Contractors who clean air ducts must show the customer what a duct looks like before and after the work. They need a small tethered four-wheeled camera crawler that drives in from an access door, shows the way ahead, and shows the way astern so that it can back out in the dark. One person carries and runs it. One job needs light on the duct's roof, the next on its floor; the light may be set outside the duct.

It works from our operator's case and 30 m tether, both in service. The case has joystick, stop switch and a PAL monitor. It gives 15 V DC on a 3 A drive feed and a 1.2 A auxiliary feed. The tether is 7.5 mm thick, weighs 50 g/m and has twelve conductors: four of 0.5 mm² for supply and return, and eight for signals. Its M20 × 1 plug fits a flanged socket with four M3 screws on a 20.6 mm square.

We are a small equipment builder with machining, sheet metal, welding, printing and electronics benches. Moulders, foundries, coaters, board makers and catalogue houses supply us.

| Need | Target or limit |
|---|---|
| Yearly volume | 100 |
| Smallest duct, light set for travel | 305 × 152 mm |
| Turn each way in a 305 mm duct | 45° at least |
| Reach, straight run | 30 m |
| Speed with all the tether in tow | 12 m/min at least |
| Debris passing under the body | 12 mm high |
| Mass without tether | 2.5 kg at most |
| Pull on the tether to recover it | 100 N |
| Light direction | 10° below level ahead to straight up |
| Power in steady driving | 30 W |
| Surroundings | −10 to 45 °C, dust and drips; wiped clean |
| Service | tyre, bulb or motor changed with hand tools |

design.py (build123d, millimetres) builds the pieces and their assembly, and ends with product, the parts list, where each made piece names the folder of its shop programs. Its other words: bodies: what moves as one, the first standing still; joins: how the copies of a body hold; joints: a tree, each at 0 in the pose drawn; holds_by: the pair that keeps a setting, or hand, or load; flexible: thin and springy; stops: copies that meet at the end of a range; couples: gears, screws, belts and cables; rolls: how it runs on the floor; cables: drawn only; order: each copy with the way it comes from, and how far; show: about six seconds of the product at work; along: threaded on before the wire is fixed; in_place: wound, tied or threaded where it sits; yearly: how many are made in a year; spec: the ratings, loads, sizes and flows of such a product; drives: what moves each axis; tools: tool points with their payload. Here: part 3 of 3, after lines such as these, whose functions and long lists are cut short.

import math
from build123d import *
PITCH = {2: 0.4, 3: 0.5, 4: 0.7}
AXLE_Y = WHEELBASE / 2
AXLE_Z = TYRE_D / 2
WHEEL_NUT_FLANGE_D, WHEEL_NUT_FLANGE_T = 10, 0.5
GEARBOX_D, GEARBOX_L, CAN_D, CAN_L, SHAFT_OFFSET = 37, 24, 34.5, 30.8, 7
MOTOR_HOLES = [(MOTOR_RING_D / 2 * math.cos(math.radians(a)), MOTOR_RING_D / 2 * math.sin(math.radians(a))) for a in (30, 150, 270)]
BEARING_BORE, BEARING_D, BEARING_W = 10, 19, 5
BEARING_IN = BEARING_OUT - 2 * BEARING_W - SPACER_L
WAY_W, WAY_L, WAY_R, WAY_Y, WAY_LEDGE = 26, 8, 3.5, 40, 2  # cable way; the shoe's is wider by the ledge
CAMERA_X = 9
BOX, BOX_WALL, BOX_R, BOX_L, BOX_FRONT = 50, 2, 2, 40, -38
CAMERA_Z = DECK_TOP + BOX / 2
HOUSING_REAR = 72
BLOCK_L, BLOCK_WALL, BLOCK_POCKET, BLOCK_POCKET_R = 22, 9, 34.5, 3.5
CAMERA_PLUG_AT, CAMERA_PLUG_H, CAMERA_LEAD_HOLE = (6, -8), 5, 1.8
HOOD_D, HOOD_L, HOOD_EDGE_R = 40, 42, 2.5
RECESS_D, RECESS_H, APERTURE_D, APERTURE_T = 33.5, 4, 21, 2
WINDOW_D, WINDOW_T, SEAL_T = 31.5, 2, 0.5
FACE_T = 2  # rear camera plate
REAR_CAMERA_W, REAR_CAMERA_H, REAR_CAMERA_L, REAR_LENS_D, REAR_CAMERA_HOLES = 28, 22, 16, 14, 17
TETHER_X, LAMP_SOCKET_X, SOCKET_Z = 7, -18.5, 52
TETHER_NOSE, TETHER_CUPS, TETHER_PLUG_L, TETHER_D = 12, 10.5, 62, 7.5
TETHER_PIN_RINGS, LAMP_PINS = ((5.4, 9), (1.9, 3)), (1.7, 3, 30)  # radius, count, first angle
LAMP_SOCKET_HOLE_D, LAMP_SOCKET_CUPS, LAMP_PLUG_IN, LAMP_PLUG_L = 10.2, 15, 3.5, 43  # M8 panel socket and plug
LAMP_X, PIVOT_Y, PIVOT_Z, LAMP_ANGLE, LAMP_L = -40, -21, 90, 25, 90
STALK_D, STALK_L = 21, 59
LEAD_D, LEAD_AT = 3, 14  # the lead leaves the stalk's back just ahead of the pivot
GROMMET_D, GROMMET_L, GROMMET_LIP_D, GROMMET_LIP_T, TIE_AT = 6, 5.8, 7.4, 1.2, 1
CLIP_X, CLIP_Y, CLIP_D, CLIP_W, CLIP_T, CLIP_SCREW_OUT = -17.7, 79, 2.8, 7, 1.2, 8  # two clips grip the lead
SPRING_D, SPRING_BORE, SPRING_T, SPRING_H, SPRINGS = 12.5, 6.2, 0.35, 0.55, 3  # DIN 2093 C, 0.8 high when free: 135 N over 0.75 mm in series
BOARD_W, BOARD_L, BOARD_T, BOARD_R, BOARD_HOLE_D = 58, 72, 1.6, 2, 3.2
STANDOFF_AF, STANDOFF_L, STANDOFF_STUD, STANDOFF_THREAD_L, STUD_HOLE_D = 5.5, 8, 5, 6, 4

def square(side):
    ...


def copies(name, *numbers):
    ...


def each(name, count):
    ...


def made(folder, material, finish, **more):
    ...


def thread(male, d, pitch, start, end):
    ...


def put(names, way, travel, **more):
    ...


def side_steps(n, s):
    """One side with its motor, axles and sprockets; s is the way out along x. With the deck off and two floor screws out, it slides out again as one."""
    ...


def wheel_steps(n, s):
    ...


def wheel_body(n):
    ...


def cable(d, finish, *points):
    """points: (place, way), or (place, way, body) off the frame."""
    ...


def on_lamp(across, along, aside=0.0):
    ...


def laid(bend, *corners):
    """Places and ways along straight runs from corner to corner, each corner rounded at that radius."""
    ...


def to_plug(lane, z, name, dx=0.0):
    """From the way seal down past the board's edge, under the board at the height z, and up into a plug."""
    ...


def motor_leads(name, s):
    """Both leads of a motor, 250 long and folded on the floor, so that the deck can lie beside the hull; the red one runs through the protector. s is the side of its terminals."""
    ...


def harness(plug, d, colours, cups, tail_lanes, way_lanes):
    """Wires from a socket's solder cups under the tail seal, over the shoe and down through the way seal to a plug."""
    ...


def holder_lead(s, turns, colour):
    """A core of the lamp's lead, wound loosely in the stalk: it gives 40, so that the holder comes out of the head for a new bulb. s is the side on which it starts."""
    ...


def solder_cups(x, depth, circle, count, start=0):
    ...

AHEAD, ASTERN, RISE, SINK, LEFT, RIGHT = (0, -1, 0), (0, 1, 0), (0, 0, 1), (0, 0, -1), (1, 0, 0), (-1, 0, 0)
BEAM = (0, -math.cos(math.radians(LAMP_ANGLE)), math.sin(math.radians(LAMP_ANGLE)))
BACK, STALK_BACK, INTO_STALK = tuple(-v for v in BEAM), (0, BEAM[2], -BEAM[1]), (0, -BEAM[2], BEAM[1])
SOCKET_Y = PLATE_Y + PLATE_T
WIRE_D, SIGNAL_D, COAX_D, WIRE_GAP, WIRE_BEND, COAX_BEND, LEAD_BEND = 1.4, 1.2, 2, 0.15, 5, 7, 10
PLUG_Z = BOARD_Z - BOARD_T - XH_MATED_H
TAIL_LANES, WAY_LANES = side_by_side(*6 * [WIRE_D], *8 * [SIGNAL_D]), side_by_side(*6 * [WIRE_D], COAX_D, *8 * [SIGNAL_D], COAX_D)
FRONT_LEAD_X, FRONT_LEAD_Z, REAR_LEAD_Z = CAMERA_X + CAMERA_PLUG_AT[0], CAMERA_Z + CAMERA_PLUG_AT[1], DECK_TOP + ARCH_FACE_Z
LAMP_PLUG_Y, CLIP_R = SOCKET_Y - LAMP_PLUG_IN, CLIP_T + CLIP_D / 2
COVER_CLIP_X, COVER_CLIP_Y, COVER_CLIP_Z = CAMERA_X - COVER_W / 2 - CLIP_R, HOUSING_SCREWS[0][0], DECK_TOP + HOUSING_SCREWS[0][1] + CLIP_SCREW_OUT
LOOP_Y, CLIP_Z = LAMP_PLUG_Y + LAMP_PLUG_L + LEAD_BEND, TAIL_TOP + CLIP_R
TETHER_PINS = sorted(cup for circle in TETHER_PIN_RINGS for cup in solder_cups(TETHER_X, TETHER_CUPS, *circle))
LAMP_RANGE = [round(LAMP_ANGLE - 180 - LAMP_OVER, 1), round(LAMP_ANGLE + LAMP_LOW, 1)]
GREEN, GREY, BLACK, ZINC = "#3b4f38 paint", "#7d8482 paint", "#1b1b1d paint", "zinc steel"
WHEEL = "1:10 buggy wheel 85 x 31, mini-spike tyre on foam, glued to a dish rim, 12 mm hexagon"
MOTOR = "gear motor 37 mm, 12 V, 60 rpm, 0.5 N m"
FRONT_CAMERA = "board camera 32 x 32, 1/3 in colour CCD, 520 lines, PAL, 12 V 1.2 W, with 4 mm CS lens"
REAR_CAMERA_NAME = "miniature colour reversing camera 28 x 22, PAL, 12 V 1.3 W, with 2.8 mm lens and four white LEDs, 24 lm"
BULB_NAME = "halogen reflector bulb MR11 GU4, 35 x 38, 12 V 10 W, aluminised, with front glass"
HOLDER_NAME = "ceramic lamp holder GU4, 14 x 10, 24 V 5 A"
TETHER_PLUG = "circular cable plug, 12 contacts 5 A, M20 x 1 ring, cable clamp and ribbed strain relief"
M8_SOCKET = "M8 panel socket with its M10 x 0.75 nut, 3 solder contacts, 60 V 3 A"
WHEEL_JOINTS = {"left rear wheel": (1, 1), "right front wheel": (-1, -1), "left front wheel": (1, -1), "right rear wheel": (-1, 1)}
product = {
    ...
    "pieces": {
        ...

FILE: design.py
        "Cover seal": made("cover_seal", "foam", "black foam"),
        "Tail seal": made("tail_seal", "foam", "black foam"),
        "Holder spring": made("holder_spring", "stainless steel 304", "stainless steel"),
        "Tyre": {"bought": WHEEL, "material": "rubber", "finish": "#626365 rubber", "grams": 32},
        "Tyre insert": {"bought": WHEEL, "material": "foam", "finish": "grey foam", "grams": 4},
        "Rim": {"bought": WHEEL, "material": "PA6", "finish": "white plastic", "grams": 17},
        "Gearmotor": {"bought": MOTOR, "material": "steel", "finish": ZINC, "grams": 158,
                      "threads": [thread(False, 3, 0.5, (x, y - SHAFT_OFFSET, 0), (x, y - SHAFT_OFFSET, -3)) for x, y in MOTOR_HOLES]},
        "Gearmotor shaft": {"bought": MOTOR, "material": "steel", "finish": "steel", "grams": 7},
        "Suppression capacitor": {"bought": "ceramic disc capacitor 100 nF 50 V, leaded", "material": "ceramic", "finish": "#c9862b plastic", "grams": 0.2},
        "Thermal protector": {"bought": "bimetal thermal protector 15 x 7 x 3.5, opens at 90 C, resets by itself, 24 V 5 A, two leads", "material": "PBT-GF30", "finish": "white plastic", "grams": 1.5},
        "Bearing inner ring": {"bought": "BEARING 6800"},
        "Bearing outer ring": {"bought": "BEARING 6800"},
        "Snap ring": {"bought": "snap ring for bores SB 19, groove 19.6 x 1.1", "material": "spring steel", "finish": "blackened steel", "grams": 0.7, "flexible": True},
        "Chain": {"bought": "roller chain 04C-1, simplex, 50 pitches, nickel plated, with connecting link", "material": "steel", "finish": "nickel", "grams": 44},
        "Cross pin": {"bought": "slotted spring pin ISO 8752 2 x 12, heavy duty, 2.82 kN", "material": "spring steel", "finish": "oiled spring steel", "grams": 0.175, "flexible": True},
        "Front camera": {"bought": FRONT_CAMERA, "material": "aluminium", "finish": "black plastic", "grams": 49},
        "Lens glass": {"bought": FRONT_CAMERA, "material": "glass", "finish": "#10163a plastic", "grams": 1},
        "Window": {"bought": "glass window 31.5 x 2, edges ground", "material": "glass", "finish": "clear", "grams": 4},
        "Side seal": {"bought": "silicone sponge cord 1.5, closed cell, joined to a ring 350 round", "material": "foam", "finish": "black foam", "grams": 0.3},
        "Hood O-ring": {"bought": "ORING 33x1.5"},
        "Rear lens": {"bought": REAR_CAMERA_NAME, "material": "glass", "finish": "clear", "grams": 0.2},
        "Rear LED": {"bought": REAR_CAMERA_NAME, "material": "PC", "finish": "clear", "grams": 0.1},
        "Rear camera": {"bought": REAR_CAMERA_NAME, "material": "aluminium", "finish": "black plastic", "grams": 21,
                        "threads": [thread(False, 2, 0.4, (x, y, 0), (x, y, -5)) for x, y in square(REAR_CAMERA_HOLES)]},
        "Bulb reflector": {"bought": BULB_NAME, "material": "glass", "finish": "#f4f1ea paint", "grams": 11},
        "Bulb capsule": {"bought": BULB_NAME, "material": "glass", "finish": "clear", "grams": 1},
        "Bulb glass": {"bought": BULB_NAME, "material": "glass", "finish": "clear", "grams": 2},
        "Bulb holder": {"bought": HOLDER_NAME, "material": "ceramic", "finish": "white", "grams": 3.8},
        "Holder contact": {"bought": HOLDER_NAME, "material": "phosphor bronze", "finish": "nickel", "grams": 0.1, "flexible": True},
        "Bulb spring ring": {"bought": "retaining ring for MR11 bulbs, flat wire 1.5 x 1, with two ears, for a 35.6 bore", "material": "stainless spring steel 301", "finish": "chrome", "grams": 1.3, "flexible": True},
        "Lead grommet": {"bought": "cable grommet for a 6 mm hole, 5.5 mm wall, 3 mm cable", "material": "silicone", "finish": "black rubber", "grams": 0.2},
        "Lead tie": {"bought": "nylon cable tie, 2.5 wide, 80 N, drawn round the 3 mm lead as its strain relief", "material": "PA6", "finish": "black plastic", "grams": 0.1},
        "Lead clip": {"bought": "nylon P-clip for 3 mm cable, 7 wide, M3, black", "material": "PA6", "finish": "black plastic", "grams": 0.3, "flexible": True},
        "Tether socket": {"bought": "circular square-flange socket with its flange gasket, 12 contacts 5 A, M20 x 1", "material": "brass", "finish": "nickel", "grams": 24, "threads": [thread(True, 20, 1, (0, 0, 4), (0, 0, TETHER_NOSE))]},
        "Tether plug": {"bought": TETHER_PLUG, "material": "brass", "finish": "nickel", "grams": 38, "threads": [thread(False, 20, 1, (0, 0, 5), (0, 0, TETHER_NOSE))]},
        "Tether boot": {"bought": TETHER_PLUG, "material": "rubber", "finish": "#9aa0a3 rubber", "grams": 5},
        "Lamp socket": {"bought": M8_SOCKET, "material": "brass", "finish": "nickel", "grams": 6, "threads": [thread(True, 10, 0.75, (0, 0, -12), (0, 0, 0)), thread(False, 8, 1, (0, 0, -4), (0, 0, 3))]},
        "Lamp socket nut": {"bought": M8_SOCKET, "material": "brass", "finish": "nickel", "grams": 1, "threads": [thread(False, 10, 0.75, (0, 0, -2.5), (0, 0, 0))]},
        "Lamp plug": {"bought": "M8 cable plug, straight, 3 contacts, 60 V 3 A", "material": "PA6", "finish": "black plastic", "grams": 6, "threads": [thread(True, 8, 1, (0, 0, 0), (0, 0, 6.5))]},
        **{f"{name} {half}": {"bought": f"JST XH connector, {ways} ways, 3 A, header and plug", "material": "PA6", "finish": "white plastic", "grams": 0.15 * ways}
           for name, ways in (("Two-way", 2), ("Camera", 3), ("Power", 4), ("Signal", 8)) for half in ("header", "plug")},
        "Standoff": {"bought": "male-female hexagon standoff M3 x 8 + 5, 5.5 across flats, brass", "material": "brass", "finish": "nickel", "grams": 1.7,
                     "threads": [thread(True, 3, 0.5, (0, 0, 0), (0, 0, -STANDOFF_STUD)), thread(False, 3, 0.5, (0, 0, STANDOFF_L), (0, 0, STANDOFF_L - STANDOFF_THREAD_L))]},
        **{name: {"bought": "ISO7045 M3x6"} for name in ("Board screw", "Shoe screw", "Camera side screw", "Socket screw")},
        **{name: {"bought": "ISO7045 M3x8"} for name in ("Clip screw", "Camera plate screw", "Rear plate screw")},
        **{name: {"bought": "ISO7045 M2x6"} for name in ("Front camera screw", "Rear camera screw")},
        "Wheel nut": {"bought": "flanged nylon-insert lock nut M4, smooth flange 10, 7 across flats, class 8", "material": "steel", "finish": ZINC, "grams": 1.4,
                      "threads": [thread(False, 4, PITCH[4], (0, 0, 0), (0, 0, WHEEL_NUT_FLANGE_T + 5))]},
        "Pivot nut": {"bought": "ISO10511 M4"},
        **{name: {"bought": "ISO7380 M3x6", "finish": ZINC} for name in ("Floor screw", "Housing screw")},
        "Deck screw": {"bought": "ISO10642 M3x12", "finish": ZINC},
        "Foot screw": {"bought": "ISO10642 M3x10", "finish": ZINC},
        "Cover screw": {"bought": "ISO7045 M3x10"},
        "Motor screw with thread lock": {"bought": "ISO7380 M3x20", "finish": ZINC},
        "Guide screw with thread lock": {"bought": "ISO7380 M4x20", "finish": ZINC},
        "Bracket screw": {"bought": "ISO4762 M3x10", "finish": ZINC},
        "Tail box screw": {"bought": "ISO4762 M4x16", "finish": ZINC},
        "Disc spring": {"bought": "disc spring DIN 2093 C, 12.5 x 6.2 x 0.35, 151 N", "material": "spring steel 51CrV4", "finish": "phosphated, dark grey", "grams": 0.25, "flexible": True},
        "Guide disc spring": {"bought": "disc spring DIN 2093 A, 8 x 4.2 x 0.4, 210 N", "material": "spring steel 51CrV4", "finish": "phosphated, dark grey", "grams": 0.11, "flexible": True},
        "Guide washer": {"bought": "shim ring 4 x 8 x 0.5, steel, DIN 988", "material": "steel", "finish": "steel", "grams": 0.15},
    },
    "bodies": {
        "hull": ["Hull shell-1"],
        **{name: wheel_body(n) for n, name in enumerate(WHEEL_JOINTS, 1)},
        "lamp": [f"{name}-1" for name in ("Lamp stalk", "Lead grommet", "Lead tie", "Lamp head", "Bulb reflector", "Bulb capsule", "Bulb glass", "Bulb holder", "Holder spring", "Bulb spring ring")] + each("Holder contact", 2),
    },
    "joins": [
        ["Rear plate-1", "Tail box-1", "glue"],  # bedded in neutral-curing (alkoxy) silicone sealant, which a blade cuts from outside
        *[[f"Thermal protector-{n}", f"Gearmotor-{n}", "glue"] for n in (1, 2)],  # thermal epoxy
        *[[f"Snap ring-{n}", f"Side plate-{(n - 1) % 2 + 1}", "snap"] for n in range(1, 5)],
        *[[f"Cross pin-{n}", wheel_body(n)[0], "press"] for n in range(1, 5)],
        *[[name, "Control board-1", "solder"] for name in each("Two-way header", 3) + each("Camera header", 2) + ["Power header-1", "Signal header-1"]],
        *[[f"Suppression capacitor-{n}", f"Gearmotor-{n}", "solder"] for n in (1, 2)],
        *[[f"{seal}-1", f"{seat}-1", "glue"] for seal, seat in (("Deck gasket", "Deck"), ("Way seal", "Deck"), ("Camera seal", "Camera block"), ("Cover seal", "Rear housing"), ("Tail seal", "Tail box"))],  # self-adhesive
        ["Lens glass-1", "Front camera-1", "glue"],  # lenses and LEDs are fixed in their cameras as sold
        *[[name, "Rear camera-1", "glue"] for name in ("Rear lens-1", *each("Rear LED", 4))],
        ["Window tape-1", "Lens hood-1", "glue"],
        ["Window-1", "Window tape-1", "glue"],
        ["Pivot pin-1", "Lamp bracket-1", "press"],
        ["Lead grommet-1", "Lamp stalk-1", "snap"],
        *[["Bulb reflector-1", name, "clamp"] for name in each("Holder contact", 2)],  # on its two pins
        ["Bulb spring ring-1", "Lamp head-1", "snap"],
    ],

    "joints": [
        *[{"name": name, "type": "hinge", "on": "hull", "moves": name, "at": [s * (BEARING_IN + BEARING_W), end * AXLE_Y, AXLE_Z], "axis": [1, 0, 0]} for name, (s, end) in WHEEL_JOINTS.items()],
        {"name": "lamp aim", "type": "hinge", "on": "hull", "moves": "lamp", "at": [LAMP_X, PIVOT_Y, PIVOT_Z], "axis": [1, 0, 0], "range": LAMP_RANGE, "holds_by": ["Friction disc-1", "Lamp stalk-1"]},
    ],
    "stops": [{"joint": "lamp aim", "at": end, "between": ["Lamp head-1", "Deck-1"]} for end in LAMP_RANGE],
    "couples": [
        {"follows": "left front wheel", "drive": "left rear wheel", "between": ["Sprocket-3", "Sprocket-1"], "belt": "Chain-1"},
        {"follows": "right rear wheel", "drive": "right front wheel", "between": ["Sprocket-4", "Sprocket-2"], "belt": "Chain-2"},
    ],
    # Peak torque is what the bridges' 1.5 A limit gives; the speed is without load, and falls to 275 where the tyres slip
    "drives": [{"joint": name, "by": [f"Gearmotor-{n}", f"Gearmotor shaft-{n}"], "rated": 0.5, "peak": 1.3, "speed": 360} for n, name in ((1, "left rear wheel"), (2, "right front wheel"))],
    "rolls": {"along": [0, -1, 0], "wheels": [[name, f"Tyre-{n}"] for n, name in enumerate(WHEEL_JOINTS, 1)]},
    # The working point is the camera's window; the robot carries no load but its own cameras and lamp
    "tools": [{"on": "Window-1", "at": [CAMERA_X, BOX_FRONT - HOOD_L + RECESS_H - SEAL_T - WINDOW_T, CAMERA_Z], "payload_kg": 0}],
    # Rails, all from the operator's case through the tether:
    #   drive, 15 V 3 A, opened by the operator's stop switch -> power header -> F1 -> bridges U2 and U3 (1.5 A limit each) -> F3, F4 -> thermal protector -> gearmotor
    #     (F3 and F4 hold 1.5 A cold and 1.08 A at 60 C, against 0.76 A at rated torque and 0.55 A where the tyres slip; they open on a short)
    #     (a jammed motor takes 13 W at the bridge's limit, and its protector cuts it off when the can reaches 90 C)
    #   auxiliary, 15 V 1.2 A -> power header -> F2 -> R13, R14 -> lamp header -> lamp socket -> outside lead -> bulb -> back through switch Q1
    #     (0.85 A; after 30 m of 0.5 mm2 cores the bulb has 12.5 V at rest and 11.9 V under way)
    #   camera, 12 V 0.21 A from the auxiliary rail by the isolated 3 W converter U1 -> camera headers -> front camera, and rear camera with its LEDs
    #     (its minus is the video's screen, which is grounded at the monitor and carries no motor current)
    # Signals, by the signal header: two lines for each bridge, lamp, camera choice (relay K1, whose 12 V coil bears 18 V), video and its screen.
    # The joystick pulses the bridges at 1 kHz between drive and shorted windings, from a creep up to 90 %, which after the tether's drop is the motors' 12 V. No brakes, encoders or fans.
    "cables": [
        # Polyurethane tether: 4 x 0.5 and 6 x 0.08 mm2, a miniature coax and an aramid braid held in the plug's clamp. At 50 g/m, 30 m drag with 6 N; the tyres pull 13 N
        cable(TETHER_D, "#85898a plastic", ((TETHER_X, SOCKET_Y + 26, SOCKET_Z), ASTERN), ((TETHER_X, SOCKET_Y + TETHER_PLUG_L, SOCKET_Z), ASTERN), ((TETHER_X, 300, TETHER_D / 2), ASTERN)),
        *harness("lamp", WIRE_D, ("brown", "blue"), solder_cups(LAMP_SOCKET_X, LAMP_SOCKET_CUPS, *LAMP_PINS)[:2], TAIL_LANES[:2], WAY_LANES[:2]),
        *harness("power", WIRE_D, ("orange", "black", "black", "red"), TETHER_PINS[:4], TAIL_LANES[2:6], WAY_LANES[2:6]),
        *harness("signal", SIGNAL_D, ("white", "brown", "yellow", "green", "blue", "pink", "violet", "grey"), TETHER_PINS[4:], TAIL_LANES[6:], WAY_LANES[7:]),
        *motor_leads("left motor", -1), *motor_leads("right motor", 1),
        cable(COAX_D, "black plastic", *laid(COAX_BEND, (FRONT_LEAD_X, BOX_FRONT + BLOCK_WALL + BOARD_T + CAMERA_PLUG_H, FRONT_LEAD_Z), (FRONT_LEAD_X, 0, FRONT_LEAD_Z), (WAY_LANES[6], WAY_Y, FRONT_LEAD_Z),
                                             *to_plug(WAY_LANES[6], PLUG_Z - 10, "front camera"))),
        cable(COAX_D, "black plastic", *laid(COAX_BEND, (CAMERA_X, HOUSING_REAR - FACE_T - REAR_CAMERA_L, REAR_LEAD_Z), (CAMERA_X, WAY_Y + 4, REAR_LEAD_Z), (WAY_LANES[-1], WAY_Y, REAR_LEAD_Z - 12),
                                             *to_plug(WAY_LANES[-1], PLUG_Z - 10, "rear camera"))),
        # The lamp's lead is taut between its clips; the 70 mm that swing with the lamp are too short to reach chain or tyre
        cable(LEAD_D, "#85898a silicone", *laid(LEAD_BEND, (LAMP_SOCKET_X, LAMP_PLUG_Y + 35, SOCKET_Z), (LAMP_SOCKET_X, LOOP_Y, SOCKET_Z), (CLIP_X, LOOP_Y, CLIP_Z), (CLIP_X, 58, CLIP_Z),
                                                (COVER_CLIP_X, COVER_CLIP_Y + 8, COVER_CLIP_Z), (COVER_CLIP_X, COVER_CLIP_Y - 12, COVER_CLIP_Z), (LAMP_X + 10, 4, 119), on_lamp(STALK_D / 2 + 13, LEAD_AT),
                                                on_lamp(STALK_D / 2 + GROMMET_LIP_T, LEAD_AT))[:-1],
              (on_lamp(STALK_D / 2 + GROMMET_LIP_T, LEAD_AT), INTO_STALK, "lamp"), (on_lamp(TIE_AT - 1.5, LEAD_AT), INTO_STALK, "lamp")),
        holder_lead(1, 2.75, "brown"), holder_lead(-1, 2.25, "blue"),
    ],
    "order": [
        {"put": ["Hull shell-1"]},
        {"group": "left side", "steps": side_steps(1, 1)}, put("@left side", LEFT, 100),
        {"group": "right side", "steps": side_steps(2, -1)}, put("@right side", RIGHT, 100),
        put(each("Floor screw", 4), SINK, 15),
        {"group": "top", "steps": [
            {"put": ["Deck-1"]},
            put("Deck gasket-1", SINK, 15),
            {"group": "cameras", "steps": [
                {"put": ["Camera shoe-1"]},
                {"group": "front camera", "steps": [
                    {"put": ["Camera block-1"]},
                    put(["Front camera-1", "Lens glass-1"], ASTERN, 70),
                    put(each("Front camera screw", 4), ASTERN, 25),
                    put("Hood O-ring-1", AHEAD, 45),
                    put("Lens hood-1", AHEAD, 55),
                    put("Window tape-1", AHEAD, 15),
                    put("Window-1", AHEAD, 15),
                    put("Camera box-1", ASTERN, 45),
                    put("Camera side screw-1", RIGHT, 15), put("Camera side screw-2", LEFT, 15),
                    put("Camera seal-1", ASTERN, 25)]},
                put("@front camera", RISE, 20),
                put(each("Housing arch", 2), RISE, 20),
                put(each("Foot screw", 6), SINK, 20)]},
            put("@cameras", RISE, 30),
            put(each("Shoe screw", 4), SINK, 15),
            put(each("Standoff", 4), SINK, 15),
            {"group": "board", "steps": [{"put": ["Control board-1"]}, put(each("Two-way header", 3) + each("Camera header", 2) + ["Power header-1", "Signal header-1"], SINK, 15)]},
            put("@board", SINK, 20),
            put(each("Board screw", 4), SINK, 20),
            {"group": "rear camera", "steps": [{"put": ["Rear camera plate-1"]}, put(["Rear camera-1", "Rear lens-1", *each("Rear LED", 4)], AHEAD, 15), put(each("Rear camera screw", 4), ASTERN, 15)]},
            put("@rear camera", ASTERN, 25),
            # The tail is wired on the bench; its three plugs go through the camera plate's notch and the cable way while the housing is still off
            {"group": "tail", "steps": [
                {"put": ["Rear plate-1"]},
                put(["Tether socket-1", "Lamp socket-1"], ASTERN, 25),
                put("Lamp socket nut-1", AHEAD, 20),
                put(each("Socket screw", 4), ASTERN, 20),
                put("Tail box-1", AHEAD, 25),
                put(each("Rear plate screw", 4), ASTERN, 20),
                put("Tail seal-1", SINK, 15)]},
            put("@tail", ASTERN, 30),
            put(each("Tail box screw", 2), RISE, 25),
            put(each("Camera plate screw", 2), ASTERN, 15),
            put(["Two-way plug-3", *each("Camera plug", 2), "Power plug-1", "Signal plug-1"], SINK, 15),
            put("Way seal-1", RISE, 55),
            put("Rear housing-1", RISE, 55),
            put(copies("Housing screw", 1, 2, 3), LEFT, 15), put(copies("Housing screw", 4, 5, 6), RIGHT, 15),
            put("Cover seal-1", RISE, 15),
            put("Joint cover-1", RISE, 55),
            put("Cover screw-1", LEFT, 15),
            {"group": "pivot", "steps": [{"put": ["Lamp bracket-1"]}, put("Pivot pin-1", LEFT, 40)]},
            put("@pivot", RISE, 60),
            put(each("Bracket screw", 2), RISE, 40),
            put(each("Two-way plug", 2), SINK, 15)]},  # the motors', with the deck lying beside the hull
        put("@top", RISE, 50),
        put(each("Deck screw", 4), RISE, 20),
        {"group": "lamp", "steps": [
            {"put": ["Lamp stalk-1"]},
            put("Lead grommet-1", STALK_BACK, 15),
            {"put": ["Lead tie-1"], "in_place": "tied"},
            put("Holder spring-1", BEAM, 40),
            put(["Bulb holder-1", *each("Holder contact", 2)], BEAM, 25),
            put("Lamp head-1", BEAM, 20),
            put(["Bulb reflector-1", "Bulb capsule-1", "Bulb glass-1"], BEAM, 40),
            put("Bulb spring ring-1", BEAM, 15)]},
        put("Friction disc-1", RIGHT, 35),
        put("@lamp", RIGHT, 40),
        *[put(name, RIGHT, 20) for name in ("Keyed washer-1", *each("Disc spring", SPRINGS), "Keyed washer-2", "Pivot nut-1")],
        put("Lamp plug-1", ASTERN, 20),
        put("Lead clip-1", RIGHT, 15), put("Cover screw-2", RIGHT, 15),
        put("Lead clip-2", RISE, 15), put("Clip screw-1", RISE, 15),
        *wheel_steps(1, 1), *wheel_steps(2, -1),
        put(["Tether plug-1", "Tether boot-1"], ASTERN, 20),
    ],
    "show": [
        {"light": True, "seconds": 0.4},
        {"move": {"lamp aim": LAMP_ANGLE}, "seconds": 0.4},
        {"move": {"lamp aim": LAMP_ANGLE - 110}, "seconds": 0.8},
        {"move": {"lamp aim": 0}, "seconds": 0.7},
        {"move": {"roll": 400}, "seconds": 2, "steady": True},
        {"move": {"roll": 0}, "seconds": 2, "steady": True},
    ],
    "spec": {"grams": 2000, "volts": 15, "watts": 30, "celsius": [-10, 45],
             "loads": [{"on": "Tether socket-1", "newtons": 100, "way": [0, 1, 0]}]},
}
